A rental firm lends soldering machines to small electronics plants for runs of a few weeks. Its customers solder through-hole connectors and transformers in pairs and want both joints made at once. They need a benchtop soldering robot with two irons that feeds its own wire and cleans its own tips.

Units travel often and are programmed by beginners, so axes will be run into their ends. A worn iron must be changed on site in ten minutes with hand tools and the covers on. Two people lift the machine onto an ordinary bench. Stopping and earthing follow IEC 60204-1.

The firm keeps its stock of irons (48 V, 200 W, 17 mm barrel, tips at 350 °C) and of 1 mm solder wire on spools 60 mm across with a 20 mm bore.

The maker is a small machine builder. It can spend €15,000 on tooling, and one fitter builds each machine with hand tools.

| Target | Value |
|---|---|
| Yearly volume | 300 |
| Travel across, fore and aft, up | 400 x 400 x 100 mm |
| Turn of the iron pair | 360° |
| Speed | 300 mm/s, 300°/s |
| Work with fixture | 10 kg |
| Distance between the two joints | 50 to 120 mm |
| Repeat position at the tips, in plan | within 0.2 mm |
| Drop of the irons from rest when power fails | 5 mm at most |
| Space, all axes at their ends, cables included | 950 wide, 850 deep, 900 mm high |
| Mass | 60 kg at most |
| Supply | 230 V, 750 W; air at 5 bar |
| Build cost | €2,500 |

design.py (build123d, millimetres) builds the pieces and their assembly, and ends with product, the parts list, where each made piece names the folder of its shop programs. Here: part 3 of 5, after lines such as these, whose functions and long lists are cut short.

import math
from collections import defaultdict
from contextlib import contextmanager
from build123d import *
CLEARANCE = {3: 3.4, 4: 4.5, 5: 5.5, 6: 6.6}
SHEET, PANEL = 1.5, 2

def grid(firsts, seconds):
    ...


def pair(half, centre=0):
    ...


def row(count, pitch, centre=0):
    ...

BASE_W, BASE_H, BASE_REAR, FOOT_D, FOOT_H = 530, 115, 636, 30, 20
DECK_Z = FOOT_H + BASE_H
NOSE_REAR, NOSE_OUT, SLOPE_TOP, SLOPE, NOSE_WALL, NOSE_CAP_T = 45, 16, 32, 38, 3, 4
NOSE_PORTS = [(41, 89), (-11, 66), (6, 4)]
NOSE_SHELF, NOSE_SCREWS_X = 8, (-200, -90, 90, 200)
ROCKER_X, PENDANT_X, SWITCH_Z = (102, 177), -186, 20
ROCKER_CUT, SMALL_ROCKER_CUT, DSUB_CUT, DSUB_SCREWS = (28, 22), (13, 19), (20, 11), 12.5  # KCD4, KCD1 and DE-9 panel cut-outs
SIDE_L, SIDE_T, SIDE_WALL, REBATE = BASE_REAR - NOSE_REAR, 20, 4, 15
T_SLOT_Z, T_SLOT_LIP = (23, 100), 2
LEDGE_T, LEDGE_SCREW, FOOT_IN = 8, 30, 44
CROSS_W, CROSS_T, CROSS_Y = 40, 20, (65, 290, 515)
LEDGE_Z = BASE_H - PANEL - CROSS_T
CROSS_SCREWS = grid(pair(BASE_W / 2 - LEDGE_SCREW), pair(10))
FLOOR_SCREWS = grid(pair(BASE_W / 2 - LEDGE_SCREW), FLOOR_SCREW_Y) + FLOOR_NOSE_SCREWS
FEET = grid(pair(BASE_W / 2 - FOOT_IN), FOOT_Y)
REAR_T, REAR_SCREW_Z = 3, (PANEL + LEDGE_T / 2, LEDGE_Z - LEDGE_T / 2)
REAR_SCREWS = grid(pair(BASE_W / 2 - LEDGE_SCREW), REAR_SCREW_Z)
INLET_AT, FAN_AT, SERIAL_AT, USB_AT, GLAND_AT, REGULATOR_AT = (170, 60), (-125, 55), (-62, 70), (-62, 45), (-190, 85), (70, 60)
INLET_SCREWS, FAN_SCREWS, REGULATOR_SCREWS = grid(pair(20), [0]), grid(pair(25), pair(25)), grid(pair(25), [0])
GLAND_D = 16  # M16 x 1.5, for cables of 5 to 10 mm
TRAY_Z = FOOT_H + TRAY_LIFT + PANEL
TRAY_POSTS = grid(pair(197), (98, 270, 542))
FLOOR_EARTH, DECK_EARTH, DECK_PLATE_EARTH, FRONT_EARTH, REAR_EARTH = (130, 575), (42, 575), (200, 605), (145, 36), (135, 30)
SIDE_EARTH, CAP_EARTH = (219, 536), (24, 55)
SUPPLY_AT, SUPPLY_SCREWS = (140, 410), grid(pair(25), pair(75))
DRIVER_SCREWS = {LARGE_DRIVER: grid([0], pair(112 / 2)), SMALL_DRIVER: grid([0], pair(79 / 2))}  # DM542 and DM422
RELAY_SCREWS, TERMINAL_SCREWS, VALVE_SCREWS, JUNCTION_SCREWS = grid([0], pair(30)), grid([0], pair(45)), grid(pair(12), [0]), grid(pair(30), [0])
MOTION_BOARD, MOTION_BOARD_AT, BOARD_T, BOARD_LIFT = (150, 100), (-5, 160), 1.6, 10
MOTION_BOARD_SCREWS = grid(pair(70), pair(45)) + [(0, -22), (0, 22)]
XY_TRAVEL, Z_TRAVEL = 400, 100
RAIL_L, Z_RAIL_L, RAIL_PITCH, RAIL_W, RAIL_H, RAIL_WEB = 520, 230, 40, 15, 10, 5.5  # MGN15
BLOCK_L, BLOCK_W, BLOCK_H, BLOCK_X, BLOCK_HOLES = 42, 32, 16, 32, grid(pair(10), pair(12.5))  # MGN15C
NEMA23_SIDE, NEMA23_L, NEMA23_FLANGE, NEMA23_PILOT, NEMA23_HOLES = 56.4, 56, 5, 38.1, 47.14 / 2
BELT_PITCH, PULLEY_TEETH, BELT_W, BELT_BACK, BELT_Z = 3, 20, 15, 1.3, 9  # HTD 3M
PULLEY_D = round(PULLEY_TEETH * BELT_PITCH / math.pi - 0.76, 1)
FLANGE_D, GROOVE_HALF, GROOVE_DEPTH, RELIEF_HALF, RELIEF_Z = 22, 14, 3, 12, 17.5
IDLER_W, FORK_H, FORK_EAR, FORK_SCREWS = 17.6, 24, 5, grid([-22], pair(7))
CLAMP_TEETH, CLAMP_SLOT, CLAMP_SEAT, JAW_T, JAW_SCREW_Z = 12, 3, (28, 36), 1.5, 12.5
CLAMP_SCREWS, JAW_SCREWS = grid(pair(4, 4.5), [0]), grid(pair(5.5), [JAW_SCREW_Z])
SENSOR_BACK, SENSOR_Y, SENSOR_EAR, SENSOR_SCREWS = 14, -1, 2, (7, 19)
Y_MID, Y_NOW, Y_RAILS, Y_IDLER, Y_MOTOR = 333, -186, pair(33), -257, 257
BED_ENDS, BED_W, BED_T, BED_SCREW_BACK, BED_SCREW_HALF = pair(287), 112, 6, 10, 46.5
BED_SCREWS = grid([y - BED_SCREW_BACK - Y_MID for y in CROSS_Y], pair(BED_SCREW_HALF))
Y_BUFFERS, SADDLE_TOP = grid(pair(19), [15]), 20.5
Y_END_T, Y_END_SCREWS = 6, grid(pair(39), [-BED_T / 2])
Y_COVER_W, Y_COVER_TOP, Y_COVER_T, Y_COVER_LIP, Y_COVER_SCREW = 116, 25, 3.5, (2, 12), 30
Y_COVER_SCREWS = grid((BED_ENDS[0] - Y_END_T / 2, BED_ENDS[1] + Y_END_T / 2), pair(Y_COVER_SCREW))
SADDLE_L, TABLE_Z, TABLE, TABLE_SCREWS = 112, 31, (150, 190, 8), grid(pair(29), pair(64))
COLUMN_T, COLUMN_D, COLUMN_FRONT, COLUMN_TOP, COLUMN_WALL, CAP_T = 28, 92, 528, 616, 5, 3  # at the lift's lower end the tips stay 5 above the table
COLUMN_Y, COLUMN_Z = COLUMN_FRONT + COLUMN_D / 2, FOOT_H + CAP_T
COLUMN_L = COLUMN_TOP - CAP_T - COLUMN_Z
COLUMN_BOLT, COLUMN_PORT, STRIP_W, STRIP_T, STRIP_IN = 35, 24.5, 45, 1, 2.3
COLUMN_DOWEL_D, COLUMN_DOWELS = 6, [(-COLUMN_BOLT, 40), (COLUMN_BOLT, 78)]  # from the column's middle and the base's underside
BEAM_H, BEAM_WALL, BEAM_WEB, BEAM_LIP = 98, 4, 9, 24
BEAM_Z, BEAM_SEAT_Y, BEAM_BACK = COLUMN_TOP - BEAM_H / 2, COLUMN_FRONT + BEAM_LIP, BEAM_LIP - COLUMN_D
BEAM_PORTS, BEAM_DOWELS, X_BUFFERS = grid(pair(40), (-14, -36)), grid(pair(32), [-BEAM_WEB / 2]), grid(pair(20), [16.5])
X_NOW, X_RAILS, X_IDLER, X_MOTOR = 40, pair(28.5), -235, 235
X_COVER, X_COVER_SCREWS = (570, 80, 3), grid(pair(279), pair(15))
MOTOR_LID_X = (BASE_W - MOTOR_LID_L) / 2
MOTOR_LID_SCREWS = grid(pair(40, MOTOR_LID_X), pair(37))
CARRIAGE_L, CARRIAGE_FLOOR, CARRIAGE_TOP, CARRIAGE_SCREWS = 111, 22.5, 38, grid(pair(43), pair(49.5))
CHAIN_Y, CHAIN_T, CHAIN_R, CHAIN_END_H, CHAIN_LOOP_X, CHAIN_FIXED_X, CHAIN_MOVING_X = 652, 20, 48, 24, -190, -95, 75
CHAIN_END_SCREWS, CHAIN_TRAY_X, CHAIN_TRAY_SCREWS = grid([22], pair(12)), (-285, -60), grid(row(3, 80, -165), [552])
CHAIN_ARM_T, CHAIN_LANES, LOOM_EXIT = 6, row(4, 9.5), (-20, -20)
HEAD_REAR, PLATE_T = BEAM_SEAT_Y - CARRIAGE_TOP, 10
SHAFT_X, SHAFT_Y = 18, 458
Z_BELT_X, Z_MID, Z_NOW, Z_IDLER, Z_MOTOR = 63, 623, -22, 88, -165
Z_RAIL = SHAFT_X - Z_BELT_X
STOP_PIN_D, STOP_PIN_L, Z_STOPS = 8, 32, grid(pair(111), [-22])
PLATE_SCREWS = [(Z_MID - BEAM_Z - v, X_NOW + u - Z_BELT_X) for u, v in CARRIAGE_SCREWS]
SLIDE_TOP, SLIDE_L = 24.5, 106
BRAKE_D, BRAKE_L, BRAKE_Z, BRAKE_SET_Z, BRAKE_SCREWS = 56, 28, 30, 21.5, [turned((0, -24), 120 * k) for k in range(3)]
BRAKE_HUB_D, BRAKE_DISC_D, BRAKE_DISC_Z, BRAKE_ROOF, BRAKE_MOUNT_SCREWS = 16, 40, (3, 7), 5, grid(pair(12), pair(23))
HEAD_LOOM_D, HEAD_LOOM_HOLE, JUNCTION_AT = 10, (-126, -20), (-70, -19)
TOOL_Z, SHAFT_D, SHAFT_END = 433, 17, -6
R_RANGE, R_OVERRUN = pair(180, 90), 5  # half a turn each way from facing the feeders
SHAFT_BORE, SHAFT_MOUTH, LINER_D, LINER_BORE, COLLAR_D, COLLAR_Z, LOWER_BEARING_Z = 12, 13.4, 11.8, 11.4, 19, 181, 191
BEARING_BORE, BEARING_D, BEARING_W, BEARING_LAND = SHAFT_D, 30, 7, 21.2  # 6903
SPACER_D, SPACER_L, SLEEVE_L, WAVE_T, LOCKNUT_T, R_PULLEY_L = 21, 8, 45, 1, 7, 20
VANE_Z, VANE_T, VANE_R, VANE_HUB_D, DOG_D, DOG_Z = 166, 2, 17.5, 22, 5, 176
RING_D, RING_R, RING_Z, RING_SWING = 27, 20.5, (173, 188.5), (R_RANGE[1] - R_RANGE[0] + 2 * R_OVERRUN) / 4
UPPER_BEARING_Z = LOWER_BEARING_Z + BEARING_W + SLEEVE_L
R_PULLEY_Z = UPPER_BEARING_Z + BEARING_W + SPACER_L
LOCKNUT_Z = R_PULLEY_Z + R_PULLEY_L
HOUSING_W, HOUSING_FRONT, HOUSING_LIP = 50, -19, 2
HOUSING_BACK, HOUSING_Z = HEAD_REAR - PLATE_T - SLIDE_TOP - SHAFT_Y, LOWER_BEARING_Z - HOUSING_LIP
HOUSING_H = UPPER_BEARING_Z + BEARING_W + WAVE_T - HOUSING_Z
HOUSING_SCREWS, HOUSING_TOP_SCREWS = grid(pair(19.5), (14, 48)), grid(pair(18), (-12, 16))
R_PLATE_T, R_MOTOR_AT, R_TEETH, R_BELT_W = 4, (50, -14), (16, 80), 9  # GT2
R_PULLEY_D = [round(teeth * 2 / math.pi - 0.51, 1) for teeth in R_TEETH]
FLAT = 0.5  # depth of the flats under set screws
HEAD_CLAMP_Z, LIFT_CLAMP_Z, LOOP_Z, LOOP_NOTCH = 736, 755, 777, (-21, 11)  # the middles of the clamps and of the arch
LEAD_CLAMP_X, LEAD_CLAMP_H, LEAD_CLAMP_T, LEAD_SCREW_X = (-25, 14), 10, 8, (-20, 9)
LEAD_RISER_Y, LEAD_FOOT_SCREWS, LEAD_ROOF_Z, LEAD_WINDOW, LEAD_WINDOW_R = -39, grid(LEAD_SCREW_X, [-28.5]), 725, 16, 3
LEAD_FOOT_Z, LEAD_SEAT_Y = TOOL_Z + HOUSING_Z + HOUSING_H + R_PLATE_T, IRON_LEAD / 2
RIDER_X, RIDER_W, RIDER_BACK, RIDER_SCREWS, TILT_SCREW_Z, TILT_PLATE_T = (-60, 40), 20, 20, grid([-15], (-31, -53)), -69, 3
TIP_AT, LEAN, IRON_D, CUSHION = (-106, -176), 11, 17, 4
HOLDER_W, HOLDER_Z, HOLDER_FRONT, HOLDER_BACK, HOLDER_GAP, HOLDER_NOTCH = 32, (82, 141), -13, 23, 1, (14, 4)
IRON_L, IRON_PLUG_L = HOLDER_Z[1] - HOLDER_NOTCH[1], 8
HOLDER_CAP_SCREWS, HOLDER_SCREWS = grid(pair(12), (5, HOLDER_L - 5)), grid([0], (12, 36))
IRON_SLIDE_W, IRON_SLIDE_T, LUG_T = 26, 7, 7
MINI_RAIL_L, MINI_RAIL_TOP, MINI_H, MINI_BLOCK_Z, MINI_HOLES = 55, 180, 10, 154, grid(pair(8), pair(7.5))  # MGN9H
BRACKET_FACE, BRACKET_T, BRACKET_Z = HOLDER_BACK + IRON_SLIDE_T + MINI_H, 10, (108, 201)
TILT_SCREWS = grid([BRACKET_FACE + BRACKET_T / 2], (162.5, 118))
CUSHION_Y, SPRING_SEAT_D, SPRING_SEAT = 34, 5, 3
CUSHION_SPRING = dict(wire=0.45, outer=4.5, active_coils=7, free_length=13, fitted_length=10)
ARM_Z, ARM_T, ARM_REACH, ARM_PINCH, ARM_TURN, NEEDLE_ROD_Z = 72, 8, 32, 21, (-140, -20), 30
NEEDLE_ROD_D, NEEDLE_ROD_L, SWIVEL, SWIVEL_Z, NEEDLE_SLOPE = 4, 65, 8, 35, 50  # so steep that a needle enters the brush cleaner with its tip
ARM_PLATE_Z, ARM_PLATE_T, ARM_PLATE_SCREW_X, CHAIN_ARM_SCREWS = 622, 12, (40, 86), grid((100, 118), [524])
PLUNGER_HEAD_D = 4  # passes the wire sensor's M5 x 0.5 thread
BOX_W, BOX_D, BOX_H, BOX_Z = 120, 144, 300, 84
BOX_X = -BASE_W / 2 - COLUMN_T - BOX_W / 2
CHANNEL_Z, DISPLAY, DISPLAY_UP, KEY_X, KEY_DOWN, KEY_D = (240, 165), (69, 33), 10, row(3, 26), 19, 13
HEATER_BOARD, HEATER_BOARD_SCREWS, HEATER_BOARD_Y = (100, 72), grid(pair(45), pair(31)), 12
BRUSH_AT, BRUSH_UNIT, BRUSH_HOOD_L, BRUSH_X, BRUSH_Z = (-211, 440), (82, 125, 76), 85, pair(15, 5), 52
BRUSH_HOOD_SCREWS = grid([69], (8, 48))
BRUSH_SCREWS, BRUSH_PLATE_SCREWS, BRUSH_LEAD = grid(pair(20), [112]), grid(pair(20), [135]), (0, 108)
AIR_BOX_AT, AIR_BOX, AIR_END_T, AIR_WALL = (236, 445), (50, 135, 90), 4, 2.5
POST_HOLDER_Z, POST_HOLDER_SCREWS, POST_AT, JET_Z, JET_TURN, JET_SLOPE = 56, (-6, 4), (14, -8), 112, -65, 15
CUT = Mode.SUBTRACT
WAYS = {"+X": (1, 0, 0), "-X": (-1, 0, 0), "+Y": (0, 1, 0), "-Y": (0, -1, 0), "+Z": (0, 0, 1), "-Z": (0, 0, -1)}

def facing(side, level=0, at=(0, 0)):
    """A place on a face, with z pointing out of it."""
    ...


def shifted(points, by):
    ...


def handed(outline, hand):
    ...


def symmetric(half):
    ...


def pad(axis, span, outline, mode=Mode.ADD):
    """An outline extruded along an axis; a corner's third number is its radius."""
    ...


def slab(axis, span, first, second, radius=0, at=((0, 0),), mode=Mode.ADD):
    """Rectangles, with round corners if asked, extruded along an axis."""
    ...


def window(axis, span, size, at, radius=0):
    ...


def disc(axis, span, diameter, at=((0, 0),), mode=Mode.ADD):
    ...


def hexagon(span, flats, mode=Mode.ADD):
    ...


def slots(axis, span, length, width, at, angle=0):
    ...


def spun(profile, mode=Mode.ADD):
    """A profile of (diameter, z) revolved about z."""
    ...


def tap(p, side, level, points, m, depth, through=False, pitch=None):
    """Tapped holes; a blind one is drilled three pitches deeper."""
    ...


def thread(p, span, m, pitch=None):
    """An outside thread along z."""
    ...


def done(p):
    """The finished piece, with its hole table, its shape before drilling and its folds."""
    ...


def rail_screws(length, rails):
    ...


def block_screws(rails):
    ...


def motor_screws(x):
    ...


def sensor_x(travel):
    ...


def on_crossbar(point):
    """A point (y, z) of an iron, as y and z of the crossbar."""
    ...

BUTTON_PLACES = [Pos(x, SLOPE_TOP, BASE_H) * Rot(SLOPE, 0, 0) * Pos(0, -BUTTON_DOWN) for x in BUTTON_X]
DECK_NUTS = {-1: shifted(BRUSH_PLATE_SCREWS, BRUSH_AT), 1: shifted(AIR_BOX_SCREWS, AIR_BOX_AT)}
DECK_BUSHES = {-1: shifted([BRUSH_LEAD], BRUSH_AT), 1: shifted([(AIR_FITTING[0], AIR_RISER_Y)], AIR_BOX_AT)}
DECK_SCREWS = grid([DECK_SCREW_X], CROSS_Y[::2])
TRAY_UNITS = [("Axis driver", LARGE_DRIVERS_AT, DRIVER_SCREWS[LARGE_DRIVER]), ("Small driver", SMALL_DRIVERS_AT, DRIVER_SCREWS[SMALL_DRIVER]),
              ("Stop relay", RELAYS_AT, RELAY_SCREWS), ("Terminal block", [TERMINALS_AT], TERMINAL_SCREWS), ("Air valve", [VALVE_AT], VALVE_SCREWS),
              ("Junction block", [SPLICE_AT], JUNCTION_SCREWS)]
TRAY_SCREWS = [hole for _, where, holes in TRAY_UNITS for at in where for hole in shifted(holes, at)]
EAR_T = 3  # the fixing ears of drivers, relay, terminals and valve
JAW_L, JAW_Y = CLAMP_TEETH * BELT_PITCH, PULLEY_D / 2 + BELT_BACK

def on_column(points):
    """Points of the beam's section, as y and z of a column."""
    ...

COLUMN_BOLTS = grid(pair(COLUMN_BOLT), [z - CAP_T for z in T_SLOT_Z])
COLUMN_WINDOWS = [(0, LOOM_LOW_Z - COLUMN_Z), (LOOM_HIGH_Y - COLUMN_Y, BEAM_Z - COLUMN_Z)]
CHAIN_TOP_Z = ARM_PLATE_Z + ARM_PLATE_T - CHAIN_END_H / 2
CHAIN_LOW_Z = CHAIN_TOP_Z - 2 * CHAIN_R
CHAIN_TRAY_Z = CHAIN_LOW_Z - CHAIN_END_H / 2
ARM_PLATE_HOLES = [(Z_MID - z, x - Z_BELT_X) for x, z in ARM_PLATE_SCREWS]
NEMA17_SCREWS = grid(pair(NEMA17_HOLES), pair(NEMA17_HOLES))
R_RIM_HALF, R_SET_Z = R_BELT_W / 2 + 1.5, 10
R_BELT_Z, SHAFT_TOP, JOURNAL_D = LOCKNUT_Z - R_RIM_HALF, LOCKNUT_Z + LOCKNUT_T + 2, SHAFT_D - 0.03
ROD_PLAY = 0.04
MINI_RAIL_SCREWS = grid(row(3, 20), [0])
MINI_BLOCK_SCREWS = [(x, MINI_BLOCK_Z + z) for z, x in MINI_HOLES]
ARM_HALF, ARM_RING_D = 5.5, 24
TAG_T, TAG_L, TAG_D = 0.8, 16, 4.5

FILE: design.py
def toothed(d, teeth, groove, width, flange_d, flange_t):
    """The flanged rim of a timing pulley, about its middle plane."""
    with BuildSketch() as sketch:
        Circle(d / 2)
        with PolarLocations(d / 2 - groove / 8, teeth):
            Circle(groove / 2, mode=CUT)
    extrude(sketch.sketch, width / 2, both=True)
    for face in (-width / 2 - flange_t, width / 2):
        disc("Z", (face, face + flange_t), flange_d)


def make_drive_pulley():
    with BuildPart() as p:
        toothed(PULLEY_D, PULLEY_TEETH, 1.9, BELT_W + 0.4, FLANGE_D, 0.7)
        disc("Z", pair(BELT_W), 8, mode=CUT)
        tap(p, "+Y", PULLEY_D / 2, [(0, 0)], 4, 6, True)
    return done(p)


def make_idler_wheel():
    with BuildPart() as p:
        toothed(PULLEY_D, PULLEY_TEETH, 1.9, BELT_W + 0.4, FLANGE_D, 0.7)
        disc("Z", pair(BELT_W), 8.04, mode=CUT)
        disc("Z", pair(4.05), 11, mode=CUT)
    return done(p)


def make_idler_hub():
    with BuildPart() as p:
        disc("Z", pair(IDLER_W / 2), 8)
        disc("Z", pair(4), 10.9)
        disc("Z", pair(IDLER_W), 5, mode=CUT)
    return done(p)

def make_r_pulley(index, hub, bore, *screws):
    with BuildPart() as p:
        toothed(R_PULLEY_D[index], R_TEETH[index], 1.2, R_BELT_W + 1, R_PULLEY_D[index] + 3.8, 1)
        disc("Z", (R_RIM_HALF - 1, R_PULLEY_L - R_RIM_HALF), hub)
        disc("Z", pair(R_PULLEY_L), bore, mode=CUT)
        for side in screws:
            tap(p, side, hub / 2, [(0, R_SET_Z)], 4, (hub - bore) / 2 + 1.2, True)
    return done(p)


def make_belt(span, first, second, back, width):
    """The belt's back, on pulleys of two diameters at x = 0 and x = span."""
    angle = math.degrees(math.acos((first - second) / 2 / span))
    with BuildPart() as p:
        with BuildSketch():
            for more, mode in ((back, Mode.ADD), (0, CUT)):
                with BuildLine():
                    left = CenterArc((0, 0), first / 2 + more, angle, 360 - 2 * angle)
                    right = CenterArc((span, 0), second / 2 + more, -angle, 2 * angle)
                    Line(left @ 1, right @ 0)
                    Line(right @ 1, left @ 0)
                make_face(mode=mode)
        extrude(amount=width / 2, both=True)
    return done(p)


def make_home_switch():
    with BuildPart() as p:
        pad("X", pair(3), symmetric([(6, 0), (6, 10), (2, 10), (2, 3)]))
        slab("Z", (0, SENSOR_EAR), (0, SENSOR_SCREWS[1] + 3.5), pair(3.5))
        disc("Z", (0, SENSOR_EAR), CLEARANCE[3], grid(SENSOR_SCREWS, [0]), CUT)
    return done(p)


def make_chain_end():
    half, comb = CHAIN_END_H / 2, -5.8
    with BuildPart() as p:
        slab("X", (0, 14), pair(27.5), pair(half), 1)
        slab("X", (0, 14), pair(25.3), pair(half - 1.8), mode=CUT)
        slab("Z", (-half, EAR_T - half), (14, 28), pair(26))
        slab("Z", (-half, comb), (26, 28), pair(CHAIN_LANES[-1] + 3))
        slab("Z", (comb - 2.5, comb), (28, 35), pair(3), at=grid([0], CHAIN_LANES))  # the comb that the looms are tied to
        disc("Z", (-half, 0), CLEARANCE[3], CHAIN_END_SCREWS, CUT)
    return done(p)


def make_wire_sensor():
    """Its blunt cone spans the guide's throat, so that the end of a new wire pushes the plunger back."""
    with BuildPart() as p:
        hexagon((0, 3), 8)
        disc("Z", (0, 8), 5)
        spun([(0, 0), (1.4, 0), (1.4, -6.6), (PLUNGER_HEAD_D, -6.6), (PLUNGER_HEAD_D, -7.1), (0.4, -8.6), (0, -8.6)])  # the plunger is drawn fixed
        thread(p, (-4.4, 0), 5, 0.5)
    return done(p)


# ---------------------------------------------------------------- Bought: soldering and air

def iron_socket(mode):
    """The keyed spigot of an iron's plug, or its socket."""
    disc("Z", (IRON_L - 10, IRON_L), 11, mode=mode)
    slab("Z", (IRON_L - 10, IRON_L), pair(1), (0, 6.5), mode=mode)


def make_iron():
    with BuildPart() as p:
        spun([(0, IRON_L), (IRON_D, IRON_L), (IRON_D, 36), (15, 35), (15, 33), (19, 32), (19, 23), (13, 19), (6.5, 19), (6.5, 45), (0, 45)])
        iron_socket(CUT)
    return done(p)


def make_iron_plug():
    """Ends the lead that stays in the R shaft, so that an iron is changed at its holder."""
    with BuildPart() as p:
        spun([(0, IRON_L), (14, IRON_L), (14, IRON_L + 5), (8, IRON_L + IRON_PLUG_L), (0, IRON_L + IRON_PLUG_L)])
        iron_socket(Mode.ADD)
    return done(p)


def make_tip():
    with BuildPart() as p:
        spun([(0, 0), (1.2, 0), (6.5, 12), (6.5, 45), (0, 45)])
    return done(p)


NEEDLE_TAIL = 11


def make_needle():
    with BuildPart() as p:
        spun([(1.2, -42), (1.8, -42), (1.8, -22), (4, -18), (4, SWIVEL / 2), (7, SWIVEL / 2), (7, NEEDLE_TAIL), (1.2, NEEDLE_TAIL)])
    return done(p)


def make_tube_fitting():
    with BuildPart() as p:
        hexagon((0, 6), 8)
        thread(p, (-5, 0), 5)
        disc("Z", (-5, 6), 2, mode=CUT)
    return done(p)


JET_ELBOW_Z, JET_ELBOW_L = 12, 18


def make_air_jet():
    with BuildPart() as p:
        spun([(0, -32), (2.5, -32), (4, -26), (4, SWIVEL / 2), (9, SWIVEL / 2), (9, 18), (6, 18), (6, 25), (0, 25)])
        disc("X", (0, JET_ELBOW_L), 8.5, [(0, JET_ELBOW_Z)])
        disc("Z", (-32, JET_ELBOW_Z), 1.5, mode=CUT)
        disc("X", (-1, JET_ELBOW_L), 4, [(0, JET_ELBOW_Z)], CUT)
    return done(p)


FITTING_Z = (-16, 13)


def make_bulkhead_fitting():
    with BuildPart() as p:
        hexagon((0, 6), 12)
        disc("Z", (0, FITTING_Z[1] - 3), 10)
        disc("Z", (FITTING_Z[1] - 3, FITTING_Z[1]), 11)
        disc("Z", (FITTING_Z[0], 0), 8.5)
        thread(p, (-7, 0), 10, 1)
        disc("Z", FITTING_Z, 4, mode=CUT)
    return done(p)


def make_regulator():
    """Lies against the rear panel, y outward."""
    with BuildPart() as p:
        slab("Y", (0, EAR_T), pair(30), pair(9), 2)
        slab("Y", (0, 30), pair(18), pair(14), 3)
        disc("Z", (-50, 42), 24, [(0, 16)])
        disc("X", (0, 21), 14, [(16, 0)])
        disc("X", (0, 21), 8, [(16, 0)], CUT)  # 8 mm supply tube
        disc("Y", (0, 16), 4, mode=CUT)
        disc("Y", (0, EAR_T), CLEARANCE[3], REGULATOR_SCREWS, CUT)
    return done(p)


def brush_section(less=0):
    half, top, bevel = BRUSH_UNIT[0] / 2 - less, BRUSH_UNIT[2] - less, 13 - 0.6 * less
    return symmetric([(half, less), (half, top - bevel, 6 - less), (half - bevel, top, 6 - less)])


def make_brush_drive():
    with BuildPart() as p:
        pad("Y", (BRUSH_HOOD_L, BRUSH_UNIT[1]), brush_section())
        disc("Y", (BRUSH_HOOD_L, BRUSH_HOOD_L + 16), 6.04, grid(BRUSH_X, [BRUSH_Z]), CUT)
        disc("Y", (BRUSH_HOOD_L + 6, BRUSH_HOOD_L + 10), 12, grid(BRUSH_X, [BRUSH_Z]), CUT)
        tap(p, "-Z", 0, BRUSH_SCREWS, 4, 8)
    return done(p)


def make_brush_hood():
    """Front and middle shell, with a seam between them, the window for the tips, and two screws in each side."""
    width, _, height = BRUSH_UNIT
    half, wall, brow, seam = width / 2, 3, 26, 51
    with BuildPart(mode=Mode.PRIVATE) as hollow:
        pad("Y", (wall, BRUSH_HOOD_L), brush_section(wall))
        pad("X", pair(half), [(0, height - wall - 10), (brow, height - wall), (0, height - wall)], CUT)
    with BuildPart() as p:
        for span, less in (((0, seam), 0), ((seam, seam + 1), 0.8), ((seam + 1, BRUSH_HOOD_L), 0)):
            pad("Y", span, brush_section(less))
        pad("X", pair(half), [(0, height - 10), (brow, height), (0, height)], CUT)
        disc("X", pair(half + 1), 5, BRUSH_HOOD_SCREWS)
        add(hollow.part, mode=CUT)
        slab("Z", (height - 14, height), (-16, 25), (4, seam - 3), 3, mode=CUT)
        slots("Y", (0, 10), 50, 21, [(9, height - 1)], 90)
    return done(p)


def make_brush():
    with BuildPart() as p:
        spun([(0, -15), (6, -15), (6, -9.95), (11, -9.95), (11, -6.05), (6, -6.05), (6, 8), (29.5, 8), (29.5, 72), (0, 72)])
    return done(p)


# ---------------------------------------------------------------- Bought: electrics

BUTTON_L, STOP_L, ROCKER_L, SOCKET_L, INLET_L, FAN_L = 30, 40, 22, 12, 50, 25


def make_push_button():
    with BuildPart() as p:
        spun([(0, 1.5), (15, 1.5), (15, 1), (16, 1), (16, 2), (20, 2), (22, 1), (22, 0), (17, 0), (17, -BUTTON_L), (0, -BUTTON_L)])
        thread(p, (-14, 0), 19, 1)
    return done(p)


def make_stop_switch():
    with BuildPart() as p:
        spun([(0, 10), (24, 10), (27, 3), (36, 2), (38, 0), (20, 0), (20, -STOP_L), (0, -STOP_L)])
        thread(p, (-14, 0), 22, 1)
    return done(p)


def make_stop_mushroom():
    with BuildPart() as p:
        disc("Z", (10, 17), 18)
        disc("Z", (17, 27), 30)
        fillet(p.edges().sort_by(Axis.Z)[-1], 5)
    return done(p)


def make_rocker_frame(cut, wall):
    """Snaps into a panel of that wall."""
    x, y = cut[0] / 2 - 0.1, cut[1] / 2 - 0.1
    with BuildPart() as p:
        slab("Z", (0, 2), pair(x + 1.6), pair(y + 1.6), 1)
        slab("Z", (-ROCKER_L, 0), pair(x), pair(y), 2.5)
        for hand in (1, -1):
            pad("Y", pair(3), handed([(x, -wall), (x + 0.6, -wall), (x, -wall - 5)], hand))
            slab("Y", pair(y), (hand * (x - 2), hand * (x - 1)), (-12, -0.5), mode=CUT)
        slab("Z", (0.5, 2), pair(x - 2.5), pair(y - 2.5), mode=CUT)
    return done(p)


def make_rocker_key(cut):
    x, y = cut[0] / 2 - 2.6, cut[1] / 2 - 2.6
    with BuildPart() as p:
        pad("Y", pair(y), [(-x, 0.5), (x, 0.5), (x, 2.5), (0, 3), (-x, 5.5)])
    return done(p)


def make_socket(cut):
    """A panel socket with a flange and two screw holes."""
    x, y = cut[0] / 2 - 0.5, cut[1] / 2 - 0.5
    with BuildPart() as p:
        slab("Z", (0, 1), pair(DSUB_SCREWS + 3), pair(y + 1.3), 1.5)
        slab("Z", (-SOCKET_L, 0), pair(x), pair(y), 2.5)
        pad("Z", (1, 6), symmetric([(x - 2.5, 1 - y, 1.5), (x - 1, y - 1, 1.5)]))
        disc("Z", (2, 6), 1, grid(row(round(x / 2), 2.77), [1.4]) + grid(row(round(x / 2) - 1, 2.77), [-1.4]), CUT)
        disc("Z", (0, 1), CLEARANCE[3], grid(pair(DSUB_SCREWS), [0]), CUT)
    return done(p)


def make_mains_inlet():
    with BuildPart() as p:
        slab("Z", (0, EAR_T), pair(24), pair(18), 4)
        slab("Z", (-INLET_L, 0), pair(14), pair(16), 2)
        pad("Z", (-14, EAR_T), symmetric([(12, -4), (12, 8), (7, 13)]), CUT)
        disc("Z", (0, EAR_T), CLEARANCE[3], INLET_SCREWS, CUT)
    return done(p)


def make_fan():
    with BuildPart() as p:
        slab("Z", (0, FAN_L), pair(30), pair(30), 4)
        disc("Z", (0, FAN_L), 57, mode=CUT)
        disc("Z", (0, FAN_L - 2), 26)
        with PolarLocations(20, 7):
            Box(19, 2, FAN_L - 5, align=(Align.CENTER, Align.CENTER, Align.MIN))
        tap(p, "-Z", 0, FAN_SCREWS, 4, 10)
    return done(p)


def make_gland():
    with BuildPart() as p:
        spun([(0, -8), (GLAND_D, -8), (GLAND_D, 0), (15.2, 0), (15.2, 5.5), (21.3, 5.5), (21.3, 19), (15.2, 25), (0, 25)])
        hexagon((0, 3.5), 19)
        disc("Z", (-8, 25), 10, mode=CUT)
    return done(p)


def make_eared_unit(size, holes):
    """A relay, terminal block or valve: a case with a notch and an ear at each screw."""
    with BuildPart() as p:
        slab("Z", (0, size[2]), pair(size[0] / 2), pair(size[1] / 2), 1)
        window("Z", (EAR_T, size[2]), (10, 10), holes)
        disc("Z", (0, EAR_T), 3.6, holes, CUT)
    return done(p)


def make_driver(size):
    """Finned base, case, and a row of plug-in terminals along the +x edge."""
    x, y, height = size[0] / 2, size[1] / 2, size[2]
    with BuildPart() as p:
        slab("Z", (0, EAR_T), pair(x), pair(y), 2)
        slab("Z", (0, height), (-x, x - 12), pair(y - 8))
        slab("Z", (0, height - 6), (x - 12, x), pair(y / 3), at=grid([0], pair(y / 2 - 4)))
        window("Y", pair(y - 8), (3, 5), grid(row(6, x / 4, -6), [EAR_T + 2.5]))
        disc("Z", (0, EAR_T), 3.6, DRIVER_SCREWS[size], CUT)
    return done(p)


def make_supply(size, holes):
    x, y, height = size[0] / 2, size[1] / 2, size[2]
    with BuildPart() as p:
        slab("Z", (0, height), pair(x), pair(y))
        slab("Z", (height - 12, height), pair(x - 5), (-y, 14 - y), mode=CUT)
        slots("Z", (height - 1, height), 40, 4, grid(row(7, 9), pair(35)), 90)
        tap(p, "-Z", 0, holes, 4, 7)
    return done(p)


def make_display():
    with BuildPart() as p:
        slab("Z", (0, HEATER_BOARD_Y - 0.5), pair(DISPLAY[0] / 2), pair(DISPLAY[1] / 2), 1)
    return done(p)


def make_key():
    with BuildPart() as p:
        slab("Z", (0, 4), pair(3), pair(3))
        spun([(0, 4), (3.5, 4), (3.5, 8), (KEY_D, 8), (KEY_D, HEATER_BOARD_Y + 1), (KEY_D - 2, HEATER_BOARD_Y + 2), (0, HEATER_BOARD_Y + 2)])
    return done(p)


# ---------------------------------------------------------------- Assembly, in the order of the fitter's work

places, bodies, benches = defaultdict(list), defaultdict(list), [[]]
joins, joints, stops, couples, followers, springs, drives, cables, tags = [], [], [], [], [], [], [], [], {}
HERE, FLIP = Location(), Rot(0, 180, 0)


class Frame:
    """A place on one of the robot's bodies, from which pieces are fitted."""

    def __init__(self, body, place=HERE):
        self.body, self.place = body, place

    def at(self, place=HERE, body=None):
        return Frame(body or self.body, self.place * place)

    def point(self, x=0, y=0, z=0):
        return [round(v, 3) for v in (self.place * Pos(x, y, z)).position]

    def on(self, x=0, y=0, z=0):
        return self.body, self.point(x, y, z)

    def way(self, side):
        tip = (self.place * Pos(*WAYS.get(side, side))).position
        return [round(v, 6) for v in (tip - self.place.position).normalized()]

    def copy(self, name, place=HERE, body=None):
        places[name].append(self.place * place)
        bodies[body or self.body].append(copy := f"{name}-{len(places[name])}")
        return copy

    def put(self, name, side, *where, travel=60):
        """Copies of one piece, which come from that side."""
        copies = [self.copy(name, place) for place in where or [HERE]]
        benches[-1].append({"put": copies, "from": self.way(side), "travel": travel} if side in WAYS else {"put": copies, "in_place": side})
        return copies if len(copies) > 1 else copies[0]

    def unit(self, side, *parts):
        """The parts of one bought unit, each a name or (name, place, body)."""
        copies = [self.copy(part) if isinstance(part, str) else self.copy(*part) for part in parts]
        benches[-1].append({"put": copies, "from": self.way(side), "travel": 100})
        return copies

    def fit(self, name, side, level, points, pressed_in=None):
        """Screws, nuts and the like on a face."""
        copies = [self.copy(name, facing(side, level, at)) for at in points]
        benches[-1].append({"put": copies, "from": self.way(side), "travel": 30 + (int(name.rpartition("x")[2]) if " screw M" in name else 20)})
        joins.extend([copy, pressed_in, "press"] for copy in copies if pressed_in)
        return copies

    @contextmanager
    def bench(self, name, side, travel=130, path=None):
        """What is built aside, and then comes from that side; a path lists the moves that take it out again."""
        benches.append([])
        yield
        steps = benches.pop()
        benches[-1] += [{"group": name, "steps": steps}, {"put": ["@" + name], **({"path": path} if path else {"from": self.way(side), "travel": travel})}]

    def joint(self, name, kind, moves, side, **more):
        joints.append({"name": name, "type": kind, "on": self.body, "moves": moves, "at": self.point(), "axis": self.way(side), **more})


ROBOT = Frame("frame")
BASE = ROBOT.at(Pos(0, 0, FOOT_H))
REAR = BASE.at(Pos(0, BASE_REAR, 0))
TRAY = ROBOT.at(Pos(0, 0, TRAY_Z))
MOTION = TRAY.at(Pos(*MOTION_BOARD_AT, BOARD_LIFT - PANEL))
Y_AXIS = ROBOT.at(Plane((0, Y_MID, DECK_Z + BED_T), (0, 1, 0), (0, 0, 1)).location)
X_AXIS = ROBOT.at(Plane((0, BEAM_SEAT_Y, BEAM_Z), (1, 0, 0), (0, -1, 0)).location)
HEAD = Frame("head")
Z_AXIS = HEAD.at(Plane((Z_BELT_X, HEAD_REAR - PLATE_T, Z_MID), (0, 0, -1), (0, -1, 0)).location)
SADDLE, CARRIAGE, SLIDE = Y_AXIS.at(Pos(Y_NOW, 0), "table"), X_AXIS.at(Pos(X_NOW, 0), "head"), Z_AXIS.at(Pos(Z_NOW, 0), "lift")
SPINDLE = Frame("lift", Pos(SHAFT_X, SHAFT_Y, TOOL_Z))
TOOL = SPINDLE.at(body="crossbar")
SIDES = ("left", "right")
IRONS = [TOOL.at(Pos(x, *TIP_AT) * Rot(-LEAN, 0, 0), f"{side} iron") for side, x in zip(SIDES, RIDER_X)]
CONTROLLER = ROBOT.at(Pos(BOX_X, COLUMN_FRONT, BOX_Z))
BRUSH_CLEANER, AIR_CLEANER = ROBOT.at(Pos(*BRUSH_AT, DECK_Z + PANEL)), ROBOT.at(Pos(*AIR_BOX_AT, DECK_Z))
R_MOTOR = SPINDLE.at(Pos(*R_MOTOR_AT, HOUSING_Z + HOUSING_H))
R_SWITCH = SPINDLE.at(facing("-Y", HOUSING_BACK, (0, VANE_Z)))
LOOP_HEAD, LOOP_LIFT = (Frame(body, Pos(SHAFT_X, SHAFT_Y)) for body in ("head", "lift"))
BELT_FORCE = round(1200 * 2 * math.pi / (PULLEY_TEETH * BELT_PITCH))  # N, at the motor's 1.2 N m


def fit_drive(name, axis, travel, web, motor_x, idler_x, fork_screw, kind="Axis motor"):
    """Motor, pulley, idler and home switch of a belt axis; gives the pulley and the idler wheel."""
    motor = axis.at(Pos(motor_x, 0, -web))
    stator, rotor = motor.unit("-Z", (kind, Rot(0, 0, 180 * (motor_x < 0)), None), (f"{kind} rotor", HERE, f"{name} rotor"))
    motor.fit("Cap screw M4x10" if web == BED_T else "Cap screw M4x12", "-Z", -NEMA23_FLANGE, motor_screws(0))
    shaft = axis.at(Pos(motor_x, 0, BELT_Z), f"{name} rotor")
    with shaft.bench(f"{name} pulley", "+Z"):
        pulley = shaft.put("Drive pulley", "+Z")
        shaft.fit("Set thread lock screw M4x4", "+Y", 8 - FLAT, [(0, 0)])
    fork = axis.at(Pos(idler_x, 0) * Rot(0, 0, 180 * (idler_x > 0)))
    with fork.bench(f"{name} tensioner", "+Z"):
        cheeks = fork.put("Idler fork", "+Z")
        hub, wheel = fork.at(Pos(0, 0, BELT_Z)).unit("+X", "Idler hub", ("Idler wheel", HERE, f"{name} idler"))
        fork.fit("Idler pin", "+Z", -GROOVE_DEPTH, [(0, 0)], cheeks)
    fork.fit(fork_screw, "+Z", FORK_EAR - GROOVE_DEPTH, FORK_SCREWS)
    fit_switch(axis.at(Pos(sensor_x(travel), SENSOR_Y, -GROOVE_DEPTH)))
    motor.joint(f"{name} motor", "hinge", f"{name} rotor", "+Z")
    fork.joint(f"{name} idler", "hinge", f"{name} idler", "+Z")
    drives.append({"joint": name, "by": [stator, rotor], "rated": round(0.7 * BELT_FORCE), "peak": BELT_FORCE, "speed": 300})  # 70% of the holding torque is left at 300 rpm
    return pulley, wheel


def fit_switch(seat):
    seat.put("Home switch", "+Z")
    seat.fit("Button screw M3x6", "+Z", SENSOR_EAR, grid(SENSOR_SCREWS, [0]))


def fit_belt(name, axis, mover, ends, wheels, sense=1):
    """The open belt is threaded round both wheels; its ends, and then the jaw, are laid edgewise into the open clamp."""
    mover.put("Belt clamp", "+Z")
    belt = axis.put(f"{name} belt", "threaded", Pos(min(ends), 0, BELT_Z))
    jaw = mover.put("Belt jaw", "+Z", Pos(0, JAW_Y, BELT_Z))
    couples.append({"follows": f"{name} motor", "drive": name, "ratio": -sense * 360 / (PULLEY_TEETH * BELT_PITCH), "between": [wheels[0], jaw], "belt": belt})
    couples.append({"follows": f"{name} idler", "drive": f"{name} motor", "between": [wheels[1], wheels[0]], "belt": belt})


def fit_carrier(mover, piece, top, screw, rails):
    """The carrier shuts the clamp; the set screws come from outside the belt's loop, and get 0.3 N m."""
    mover.put(piece, "+Z")
    mover.fit(screw, "+Z", top, CLAMP_SCREWS + block_screws(rails))
    mover.fit("Set thread lock screw M4x6", "+Y", JAW_Y + JAW_T + 6, JAW_SCREWS)


def fit_tags(name, seat, turns):
    """Earth tags, stacked and fanned out."""
    tags[name] = [seat.at(Pos(0, 0, k * TAG_T) * Rot(0, 0, turn)) for k, turn in enumerate(turns)]
    for tag in tags[name]:
        tag.put("Earth tag", "+Z", travel=20)


def fit_earth(name, seat, sheet, thickness, *turns):
    """A stud pressed into a sheet from its far face, with tags under its nut."""
    seat.fit("Earth stud", "+Z", 0, [(0, 0)], sheet)
    fit_tags(name, seat.at(Pos(0, 0, thickness)), turns)
    seat.fit("Earth nut", "+Z", thickness + len(turns) * TAG_T, [(0, 0)])


def build_base():
    for hand, name, side in ((-1, "Left side", "-X"), (1, "Right side", "+X")):
        BASE.put(name, side, Pos(hand * BASE_W / 2, NOSE_REAR))
        if hand < 0:
            BASE.put("Cross member", "+Z", Pos(0, CROSS_Y[0], LEDGE_Z))
    BASE.fit("Cap screw M6x20", "+Z", LEDGE_Z + CROSS_T - 8, shifted(CROSS_SCREWS, (0, CROSS_Y[0])))
    for name, hand in zip(SIDES, (-1, 1)):
        ledge = BASE.at(Pos(hand * SIDE_EARTH[0], SIDE_EARTH[1], PANEL + LEDGE_T))
        fit_tags(f"{name} side", ledge, [90, -90])
        ledge.fit("Button screw M4x8", "+Z", 2 * TAG_T, [(0, 0)])
    with BASE.bench("front", "-Y"):
        panel, shelf = BASE.put("Front panel", "+Z"), BASE.at(Pos(*FRONT_EARTH, NOSE_SHELF))
        fit_tags("front", shelf, [90])
        shelf.fit("Button screw M4x6", "+Z", TAG_T, [(0, 0)])
        for place, name in zip(BUTTON_PLACES, ["Push button"] * 4 + ["Emergency stop", "Start button"]):
            stop = name == "Emergency stop"
            BASE.at(place).unit("+Z", name, *["Stop mushroom"] * stop)
            BASE.at(place).fit("Stop nut" if stop else "Button nut", "-Z", -NOSE_WALL, [(0, 0)])
        for x, key in zip(ROCKER_X, ("Heater rocker", "Power rocker")):
            joins.append([BASE.at(facing("-Y", 0, (x, SWITCH_Z))).unit("+Z", "Rocker switch", key)[0], panel, "snap"])
        BASE.fit("Serial socket", "-Y", 0, [(PENDANT_X, SWITCH_Z)])
        BASE.fit("Button screw M3x6", "-Y", -1, grid(pair(DSUB_SCREWS, PENDANT_X), [SWITCH_Z]))
        for name, side, inward, hand in (("left", "-X", "+X", -1), ("right", "+X", "-X", 1)):
            with BASE.bench(f"{name} cap", side):
                cap = BASE.put("Front cap", side, Pos(hand * (BASE_W - NOSE_CAP_T) / 2, 0))
                fit_earth(f"{name} cap", BASE.at(facing(inward, hand * BASE_W / 2, CAP_EARTH)), cap, NOSE_CAP_T, 90 * hand)
            BASE.fit("Button screw M3x10", side, hand * BASE_W / 2, NOSE_PORTS)
    BASE.fit("Cap screw M5x40", "+Y", CROSS_Y[0] + CROSS_W / 2 - 8, grid(NOSE_SCREWS_X, [LEDGE_Z + CROSS_T / 2]))
    for y in CROSS_Y[1:]:
        BASE.put("Cross member", "+Z", Pos(0, y, LEDGE_Z))
        BASE.fit("Cap screw M6x20", "+Z", LEDGE_Z + CROSS_T - 8, shifted(CROSS_SCREWS, (0, y)))
    with BASE.bench("deck", "+Z"):
        fit_earth("deck", BASE.at(facing("-Z", BASE_H, DECK_EARTH)), BASE.put("Deck", "+Z", Pos(0, 0, BASE_H - PANEL)), PANEL, -90, 90, -50)
    BASE.fit("Foot", "-Z", PANEL, FEET)


def fit_guides(axis, mover, rail, length, rails):
    """Rails are screwed down bare; the blocks then slide on from the end."""
    axis.put(rail, "+Z", *(Pos(0, v) for v in rails))
    axis.fit("Cap screw M3x10", "+Z", RAIL_WEB, rail_screws(length, rails))
    for u in pair(BLOCK_X)[::-1]:
        mover.put("Guide block", "-X", *(Pos(u, v) for v in rails), travel=length)


def build_y_axis():
    Y_AXIS.put("Y bed", "+Z")
    Y_AXIS.fit("Button screw M5x16", "+Z", 0, BED_SCREWS)
    fit_guides(Y_AXIS, SADDLE, "Long rail", RAIL_L, Y_RAILS)
    wheels = fit_drive("Y", Y_AXIS, XY_TRAVEL, BED_T, Y_MOTOR, Y_IDLER, "Cap screw M4x16")
    fit_belt("Y", Y_AXIS, SADDLE, (Y_IDLER, Y_MOTOR), wheels)
    fit_carrier(SADDLE, "Saddle", SADDLE_TOP, "Flat screw M3x8", Y_RAILS)
    for side, end, hand in zip(("-X", "+X"), BED_ENDS, (-1, 1)):
        with Y_AXIS.bench(f"Y end {side}", side):
            Y_AXIS.put("Y end plate", side, Pos(end + hand * Y_END_T / 2, 0))
            Y_AXIS.fit("Y buffer", "+X" if hand < 0 else "-X", end, Y_BUFFERS)
        Y_AXIS.fit("Button screw M3x12", side, end + hand * Y_END_T, Y_END_SCREWS)
    Y_AXIS.put("Y cover", "+Z")
    Y_AXIS.fit("Button screw M3x8", "+Z", Y_COVER_TOP, Y_COVER_SCREWS)
    Y_AXIS.at(Pos(Y_NOW, 0)).joint("Y", "slide", "table", "+X", range=pair(XY_TRAVEL / 2, -Y_NOW))


def build_electrics():
    with BASE.bench("floor", "-Z"):
        floor = BASE.put("Floor", "+Z")
        BASE.fit("Standoff M3x10", "+Z", 0, TRAY_POSTS, floor)
        fit_earth("floor", BASE.at(Pos(*FLOOR_EARTH)), floor, PANEL, *row(6, 60, 150))
        with TRAY.bench("tray", "+Z"):
            tray = TRAY.put("Electronics tray", "+Z")
            TRAY.fit("Standoff M3x10", "+Z", -PANEL, shifted(MOTION_BOARD_SCREWS, MOTION_BOARD_AT), tray)
            TRAY.fit("Clinch nut M3", "-Z", -PANEL, TRAY_SCREWS, tray)
            TRAY.put("Power supply", "+Z", Pos(*SUPPLY_AT))
            TRAY.fit("Button screw M4x6", "-Z", -PANEL, shifted(SUPPLY_SCREWS, SUPPLY_AT))
            for name, where, _ in TRAY_UNITS:
                TRAY.fit(name, "+Z", 0, where)
            TRAY.fit("Button screw M3x8", "+Z", EAR_T, TRAY_SCREWS)
            MOTION.put("Motion board", "+Z")
            MOTION.fit("Button screw M3x6", "+Z", BOARD_T, MOTION_BOARD_SCREWS)
        TRAY.fit("Button screw M3x6", "+Z", 0, TRAY_POSTS)
    BASE.fit("Button screw M4x8", "-Z", 0, FLOOR_SCREWS)


def close_base():
    with REAR.bench("rear", "+Y"):
        fit_earth("rear", REAR.at(facing("-Y", REAR_T, REAR_EARTH)), REAR.put("Rear panel", "+Y"), REAR_T, 90, 180, 135)
        for name, at, holes, flange in (("Mains inlet", INLET_AT, INLET_SCREWS, EAR_T), ("Serial socket", SERIAL_AT, grid(pair(DSUB_SCREWS), [0]), 1),
                                        ("USB socket", USB_AT, grid(pair(DSUB_SCREWS), [0]), 1)):
            REAR.fit(name, "+Y", REAR_T, [at])
            REAR.fit("Button screw M3x6", "+Y", REAR_T + flange, shifted(holes, at))
        REAR.put("Air regulator", "+Y", Pos(REGULATOR_AT[0], REAR_T, REGULATOR_AT[1]))
        REAR.fit("Button screw M3x6", "+Y", REAR_T + EAR_T, shifted(REGULATOR_SCREWS, REGULATOR_AT))
        REAR.fit("Fan", "-Y", 0, [FAN_AT])
        REAR.fit("Button screw M4x12", "+Y", REAR_T, shifted(FAN_SCREWS, FAN_AT))
        REAR.fit("Cable gland", "+Y", REAR_T, [GLAND_AT])
        REAR.fit("Gland nut", "-Y", 0, [GLAND_AT])
    REAR.fit("Button screw M4x8", "+Y", REAR_T, REAR_SCREWS)
    for hand, side, bush in zip((-1, 1), SIDES, ("Cable bush", "Hose grommet")):  # every plug in the base is seated from above, before these go on
        with BASE.bench(f"{side} deck", "+Z", path=[[2 * hand, 0, 0], [0, 0, 5], [12.7 * hand, 0, 0], [0, 0, 100]]):
            plate = BASE.put(f"{side.title()} deck plate", "+Z", Pos(0, 0, BASE_H - PANEL))
            BASE.fit("Clinch nut", "-Z", BASE_H - PANEL, DECK_NUTS[hand], plate)
            fit_earth(f"{side} deck", BASE.at(facing("-Z", BASE_H, *handed([DECK_PLATE_EARTH], hand))), plate, PANEL, 90 + 90 * hand)
            BASE.fit(bush, "-Z", BASE_H - PANEL, DECK_BUSHES[hand], plate)
        BASE.fit("Flat screw M3x8", "+Z", BASE_H, handed(DECK_SCREWS, hand))
    SADDLE.put("Table", "+Z", Pos(0, 0, TABLE_Z))
    SADDLE.fit("Flat screw M5x16", "+Z", TABLE_Z + TABLE[2], TABLE_SCREWS)


def build_beam():
    with ROBOT.bench("beam", "+X"):
        beam = X_AXIS.put("Beam", "+Z")
        X_AXIS.at(Pos(*LOOM_EXIT) * Rot(0, 0, 90)).fit("Beam grommet", "-Z", BEAM_BACK, [(0, 0)], beam)
        fit_guides(X_AXIS, CARRIAGE, "Long rail", RAIL_L, X_RAILS)
        wheels = fit_drive("X", X_AXIS, XY_TRAVEL, BEAM_WEB, X_MOTOR, X_IDLER, "Cap screw M4x12")
        fit_belt("X", X_AXIS, CARRIAGE, (X_IDLER, X_MOTOR), wheels)
        fit_carrier(CARRIAGE, "X carriage", CARRIAGE_FLOOR, "Flat screw M3x10", X_RAILS)
        for side, x in zip(("-X", "+X"), pair(BASE_W / 2 - 8)):
            X_AXIS.fit("Dowel", side, x, BEAM_DOWELS, beam)


def fit_column_cap(seat):
    seat.put("Column cap", "+Z")
    seat.fit("Flat screw M3x10", "+Z", CAP_T, grid([0], pair(COLUMN_PORT)))

def build_bridge():
    """Each column is pushed onto two dowels in the base, which carry it and set it square; the beam goes on between the two."""
    for hand, name, inner, outer in ((-1, "Left", "+X", "-X"), (1, "Right", "-X", "+X")):
        post = ROBOT.at(Pos(hand * BASE_W / 2, COLUMN_Y, COLUMN_Z))
        post.fit("Column dowel", outer, -hand * SIDE_T, shifted(COLUMN_DOWELS, (0, -CAP_T)), f"{name} side-1")
        post.put("Slot nut", "+Y", *(facing(outer, -hand * T_SLOT_LIP, at) for at in COLUMN_BOLTS), travel=120)
        with post.bench(f"{name} column", outer):
            upright = post.put(f"{name} column", "+Z")
            post.fit("X buffer", inner, 0, on_column(X_BUFFERS))
            fit_column_cap(post.at(facing("-Z", 0, (hand * COLUMN_T / 2, 0))))
            if hand < 0:
                post.fit("Column grommet", inner, 0, COLUMN_WINDOWS, upright)
        post.fit("Cap screw M6x12", outer, hand * COLUMN_WALL, COLUMN_BOLTS)
        if hand < 0:
            build_beam()
        post.fit("Cap screw M6x16", outer, hand * COLUMN_WALL, on_column(BEAM_PORTS))
        post.put("Column strip", "+Z", Rot(0, 0, 180 * (hand < 0)) * Pos(COLUMN_T - STRIP_IN, 0), travel=COLUMN_L + 10)
        fit_column_cap(post.at(facing("+Z", COLUMN_L, (hand * COLUMN_T / 2, 0))))
    X_AXIS.put("Motor lid", "-Z", Pos(MOTOR_LID_X, 0, BEAM_BACK))
    X_AXIS.fit("Button screw M3x6", "-Z", BEAM_BACK - SHEET, MOTOR_LID_SCREWS)
    X_AXIS.put("Beam cover", "+Z", Pos(0, 0, BEAM_LIP))
    X_AXIS.fit("Button screw M4x8", "+Z", BEAM_LIP + X_COVER[2], X_COVER_SCREWS)
    end = ROBOT.at(Pos(CHAIN_FIXED_X, CHAIN_Y, CHAIN_LOW_Z))
    with ROBOT.bench("chain tray", "+Y"):
        tray = ROBOT.put("Chain tray", "+Y", Pos(0, COLUMN_FRONT + COLUMN_D, CHAIN_TRAY_Z))
        end.fit("Clinch nut M3", "-Z", -CHAIN_END_H / 2 - PANEL, CHAIN_END_SCREWS, tray)
        end.put("Chain end", "+Z")
        end.fit("Button screw M3x8", "+Z", EAR_T - CHAIN_END_H / 2, CHAIN_END_SCREWS)
    ROBOT.fit("Button screw M3x6", "+Y", COLUMN_FRONT + COLUMN_D + PANEL, CHAIN_TRAY_SCREWS)
    X_AXIS.at(Pos(X_NOW, 0)).joint("X", "slide", "head", "+X", range=pair(XY_TRAVEL / 2, -X_NOW))


def build_z_axis():
    with Z_AXIS.bench("back plate", "+Z"):
        plate = Z_AXIS.put("Back plate", "+Z")
        Z_AXIS.fit("Loom bush", "-Z", -PLATE_T, [HEAD_LOOM_HOLE], plate)
        fit_guides(Z_AXIS, SLIDE, "Z rail", Z_RAIL_L, [Z_RAIL])
        for pin, at in zip(Z_AXIS.fit("Stop pin", "+Z", -PLATE_T, Z_STOPS, plate), Z_STOPS):
            Z_AXIS.fit("Stop sleeve", "+Z", 0, [at], pin)
        Z_AXIS.fit("Junction block", "-Z", -PLATE_T, [JUNCTION_AT])
        Z_AXIS.fit("Button screw M3x10", "-Z", -PLATE_T - EAR_T, shifted(JUNCTION_SCREWS, JUNCTION_AT))
    Z_AXIS.fit("Cap screw M5x16", "+Z", -5.5, PLATE_SCREWS)
    HEAD.put("Feeder arm", "+Y", Pos(0, 0, ARM_PLATE_Z))
    Z_AXIS.fit("Cap screw M5x16", "+Z", -5.5, ARM_PLATE_HOLES)
    end = HEAD.at(Pos(CHAIN_MOVING_X, CHAIN_Y, CHAIN_TOP_Z))
    with end.bench("chain arm", "+Z"):
        end.put("Chain arm", "+Z", Pos(0, 0, CHAIN_END_H / 2))
        end.put("Chain end", "-Z", Rot(180, 0, 0))
        end.fit("Button screw M3x8", "-Z", CHAIN_END_H / 2 - EAR_T, CHAIN_END_SCREWS)
    HEAD.fit("Button thread lock screw M4x16", "+Z", ARM_PLATE_Z + ARM_PLATE_T + CHAIN_ARM_T, CHAIN_ARM_SCREWS)
    wheels = fit_drive("Z", Z_AXIS, Z_TRAVEL, PLATE_T, Z_MOTOR, Z_IDLER, "Cap screw M4x10", "Lift motor")
    fit_belt("Z", Z_AXIS, SLIDE, (Z_MOTOR, Z_IDLER), wheels, -1)
    fit_carrier(SLIDE, "Z slide", SLIDE_TOP, "Flat screw M3x12", [Z_RAIL])
    brake = Z_AXIS.at(Pos(Z_MOTOR, 0))
    brake.put("Brake mount", "+Z")
    brake.fit("Cap screw M4x30", "+Z", BRAKE_Z - 8, BRAKE_MOUNT_SCREWS)
    brake.at(Pos(0, 0, BRAKE_Z)).unit("+Z", "Z brake", ("Z brake hub", HERE, "Z rotor"))
    brake.fit("Cap screw M3x35", "+Z", BRAKE_Z + BRAKE_L, BRAKE_SCREWS)
    brake.at(body="Z rotor").fit("Set thread lock screw M4x4", "+Y", 8 - FLAT, [(0, BRAKE_SET_Z)])
    drives[-1]["brake"] = True  # without current its 1 N m holds 105 N, three times the lift's weight
    Z_AXIS.at(Pos(Z_NOW, Z_RAIL)).joint("Z", "slide", "lift", "-X", range=pair(Z_TRAVEL / 2, Z_NOW))  # only the program keeps the tips off work and cleaners


def build_r_axis():
    fit_switch(R_SWITCH)
    with SPINDLE.bench("R spindle", "-Y"):
        housing = SPINDLE.put("R housing", "+Z", Pos(0, 0, HOUSING_Z))
        for z in (LOWER_BEARING_Z, UPPER_BEARING_Z):
            SPINDLE.at(Pos(0, 0, z)).unit("+Z", "R bearing outer ring", ("R bearing inner ring", HERE, "crossbar"))
            if z == LOWER_BEARING_Z:
                TOOL.put("Bearing sleeve", "+Z", Pos(0, 0, z + BEARING_W))
        SPINDLE.put("Wave spring", "+Z", Pos(0, 0, UPPER_BEARING_Z + BEARING_W))
        cap = SPINDLE.at(Pos(0, 0, HOUSING_Z + HOUSING_H))
        cap.put("R motor plate", "+Z")
        cap.fit("Cap screw M3x10", "+Z", R_PLATE_T, HOUSING_TOP_SCREWS)
        with TOOL.bench("R shaft", "-Z"):
            shaft = TOOL.put("R shaft", "+Z")
            ring = TOOL.at(body="R stop ring").put("Stop ring", "-Z", travel=220)
            vane = TOOL.put("Home vane", "-Z", travel=220)
            dog = TOOL.fit("Dog pin", "+Y", SHAFT_BORE / 2, [(0, DOG_Z)], shaft)
            joins.extend([[vane, shaft, "glue"], [*dog, vane, "press"]])  # retaining compound; the pin is pressed through both before it sets
            joins.append([TOOL.put("Shaft liner", "+Z", travel=300), shaft, "glue"])
        TOOL.put("Bearing spacer", "+Z", Pos(0, 0, R_PULLEY_Z - SPACER_L))
        motor = R_MOTOR.unit("-Z", ("Turn motor", Rot(0, 0, 90), None), ("Turn motor rotor", HERE, "R rotor"))
        R_MOTOR.fit("Cap screw M3x8", "+Z", R_PLATE_T, NEMA17_SCREWS)
        large, small = TOOL.at(Pos(0, 0, R_BELT_Z) * FLIP), SPINDLE.at(Pos(*R_MOTOR_AT, R_BELT_Z) * FLIP, "R rotor")
        pulleys = [small.put("R motor pulley", "-Z"), large.put("R shaft pulley", "-Z")]
        TOOL.put("Locknut", "+Z", Pos(0, 0, LOCKNUT_Z))
        small.fit("Set thread lock screw M4x4", "+Y", 5 / 2 - FLAT + 4, [(0, R_SET_Z)])
        small.fit("Set thread lock screw M4x4", "+X", 5 / 2 + 4, [(0, R_SET_Z)])
        large.fit("Set thread lock screw M4x4", "+Y", SHAFT_D / 2 - FLAT + 4, [(0, R_SET_Z)])
        # The endless belt goes on with the large pulley, and is tensioned by sliding the motor
        belt = SPINDLE.put("R belt", "threaded", Pos(0, 0, R_BELT_Z) * Rot(0, 0, math.degrees(math.atan2(R_MOTOR_AT[1], R_MOTOR_AT[0]))))
    SPINDLE.fit("Cap screw M4x40", "-Y", HOUSING_FRONT + 7, shifted(HOUSING_SCREWS, (0, HOUSING_Z)))
    with LOOP_LIFT.bench("lead bracket", "-Y"):
        bracket = LOOP_LIFT.put("Lead bracket", "+Z")
        LOOP_LIFT.fit("Clinch nut M3", "+Y", LEAD_SEAT_Y + PANEL, grid(LEAD_SCREW_X, [LIFT_CLAMP_Z]), bracket)
        nuts = LOOP_LIFT.put("Clinch nut M3", "+Z", *(Pos(*at, LEAD_FOOT_Z + PANEL) for at in LEAD_FOOT_SCREWS), travel=10)
        joins.extend([nut, bracket, "press"] for nut in nuts)
    LOOP_LIFT.fit("Cap screw M3x8", "-Z", LEAD_FOOT_Z - R_PLATE_T, LEAD_FOOT_SCREWS)
    # Homing goes Z, R, then X and Y. In the last 100 mm of X the program keeps R between -30 and 75, where the irons pass the columns,
    # but for the two poses that hold a tip in the air jet: X = 101, R = 129 and X = 110, R = 80, both at Z = -33
    SPINDLE.at(Pos(0, 0, LOWER_BEARING_Z)).joint("R", "hinge", "crossbar", "+Z", range=R_RANGE)
    SPINDLE.at(Pos(0, 0, (COLLAR_Z + RING_Z[1]) / 2)).joint("R stop", "hinge", "R stop ring", "+Z", range=pair(RING_SWING))
    followers.append({"joint": "R stop", "between": [ring, "Dog pin-1"], "pushed": True})
    stops.extend({"joint": "R stop", "at": at, "between": [ring, housing]} for at in pair(RING_SWING))
    R_MOTOR.joint("R motor", "hinge", "R rotor", "+Z")
    couples.append({"follows": "R motor", "drive": "R", "between": pulleys, "belt": belt})
    drives.append({"joint": "R", "by": motor, "rated": 1.5, "peak": 2.2, "speed": 300})  # 0.44 N m x 5; a full step is 0.18 degrees


def aimed(rod, slope):
    """The second swivel block: its bore points back past the rod, and down by the slope; a steep one lies above the bolt."""
    return rod.at(Pos(SWIVEL, SWIVEL) * Rot(0, 90 - slope, 0) * Rot(0, 0, 180 * (slope < 45)) * Pos(-SWIVEL, 0))


def fit_swivel(rod, slope, nozzle, side):
    second = aimed(rod, slope)
    with rod.bench(f"swivel {len(places['Swivel block']) // 2 + 1}", side):
        rod.put("Swivel block", "+Z")
        second.put("Swivel block", "-Y" if slope < 45 else "+Y")
        rod.fit("Cap screw M3x20", "-Y", -SWIVEL / 2, [(SWIVEL, 0)])
        rod.fit("Nut M3", "+Y", 1.5 * SWIVEL, [(SWIVEL, 0)])
        second.put(nozzle, "+Z", Rot(0, 0, 180))
        second.fit("Set screw M3x4", "-X", -NEEDLE_ROD_D / 2 - 4, [(0, 0)])
        rod.fit("Set screw M3x4", "-X", (ROD_PLAY - NEEDLE_ROD_D) / 2 - 4, [(0, 0)])


NEEDLE_AIM = -math.degrees(math.asin(SWIVEL / ARM_REACH))
NEEDLE_RODS = [iron.at(Rot(0, 0, turn) * Pos(ARM_REACH, 0, SWIVEL_Z) * Rot(0, 0, -NEEDLE_AIM)) for iron, turn in zip(IRONS, ARM_TURN)]
JET_POST = AIR_CLEANER.at(Pos(*POST_AT, JET_Z) * Rot(0, 0, JET_TURN))


def build_iron(k):
    side, iron, rider = SIDES[k], IRONS[k], TOOL.at(Pos(RIDER_X[k], 0))
    mount = iron.at(body="crossbar")
    with mount.bench(f"{side} iron", "-Y"):
        bracket = mount.put("Iron bracket", "+Z")
        guide = Plane((0, BRACKET_FACE, MINI_RAIL_TOP - MINI_RAIL_L / 2), (0, 0, 1), (0, -1, 0)).location
        rail = mount.at(guide).put("Cushion rail", "+Z")
        mount.at(guide).fit("Cap screw M3x8", "+Z", 3, MINI_RAIL_SCREWS)
        iron.at(guide).put("Cushion block", "-X", Pos(MINI_BLOCK_Z - MINI_RAIL_TOP + MINI_RAIL_L / 2, 0))
        with iron.bench(f"{side} holder", "-Y"):
            slide = iron.put("Iron slide", "+Z")
            iron.put("Iron holder", "-Y", Pos(0, 0, HOLDER_Z[0]))
            iron.fit("Flat screw M4x12", "+Y", HOLDER_BACK + IRON_SLIDE_T, shifted(HOLDER_SCREWS, (0, HOLDER_Z[0])))
        iron.fit("Cap screw M3x6", "-Y", HOLDER_BACK + IRON_SLIDE_T / 2, MINI_BLOCK_SCREWS)
        seat = mount.at(Pos(0, CUSHION_Y, MINI_RAIL_TOP + LUG_T - SPRING_SEAT))
        length = CUSHION_SPRING["fitted_length"]
        springs.append({"copy": seat.put("Cushion spring", "+Z"), "from": [iron.body, seat.point()], "to": ["crossbar", seat.point(z=length)]})
        seat.put("Thumb screw", "+Z", Pos(0, 0, length))
        swing = iron.at(Rot(0, 0, ARM_TURN[k]))
        with iron.bench(f"{side} barrel", "-Y"):
            barrel, *_ = iron.unit("-Y", "Soldering iron", "Iron tip", "Iron plug")
            arm = swing.put("Needle arm", "+Z", Pos(0, 0, ARM_Z), travel=100)
        cap = iron.put("Holder cap", "-Y", Pos(0, 0, HOLDER_Z[0]))
        iron.fit("Cap screw M3x16", "-Y", HOLDER_FRONT + 3.5, shifted(HOLDER_CAP_SCREWS, (0, HOLDER_Z[0])))
        rod = swing.put("Needle rod", "-Z", Pos(ARM_REACH, 0, NEEDLE_ROD_Z), travel=100)
        swing.fit("Cap screw M3x12", "+Y", ARM_HALF, [(ARM_PINCH, ARM_Z + ARM_T / 2)])
        joins.extend([[cap, barrel, "clamp"], [arm, barrel, "clamp"], [arm, rod, "clamp"]])
        fit_swivel(NEEDLE_RODS[k], NEEDLE_SLOPE, "Wire needle", "-Z")
    rider.fit("Button screw M4x10", "-X", -RIDER_W / 2 - TILT_PLATE_T, [on_crossbar(at) for at in TILT_SCREWS])
    mount.at(Pos(0, BRACKET_FACE, MINI_BLOCK_Z)).joint(f"{side} cushion", "slide", iron.body, "+Z", range=(0, CUSHION))
    stops.extend([{"joint": f"{side} cushion", "at": 0, "between": [slide, rail]}, {"joint": f"{side} cushion", "at": CUSHION, "between": [slide, bracket]}])
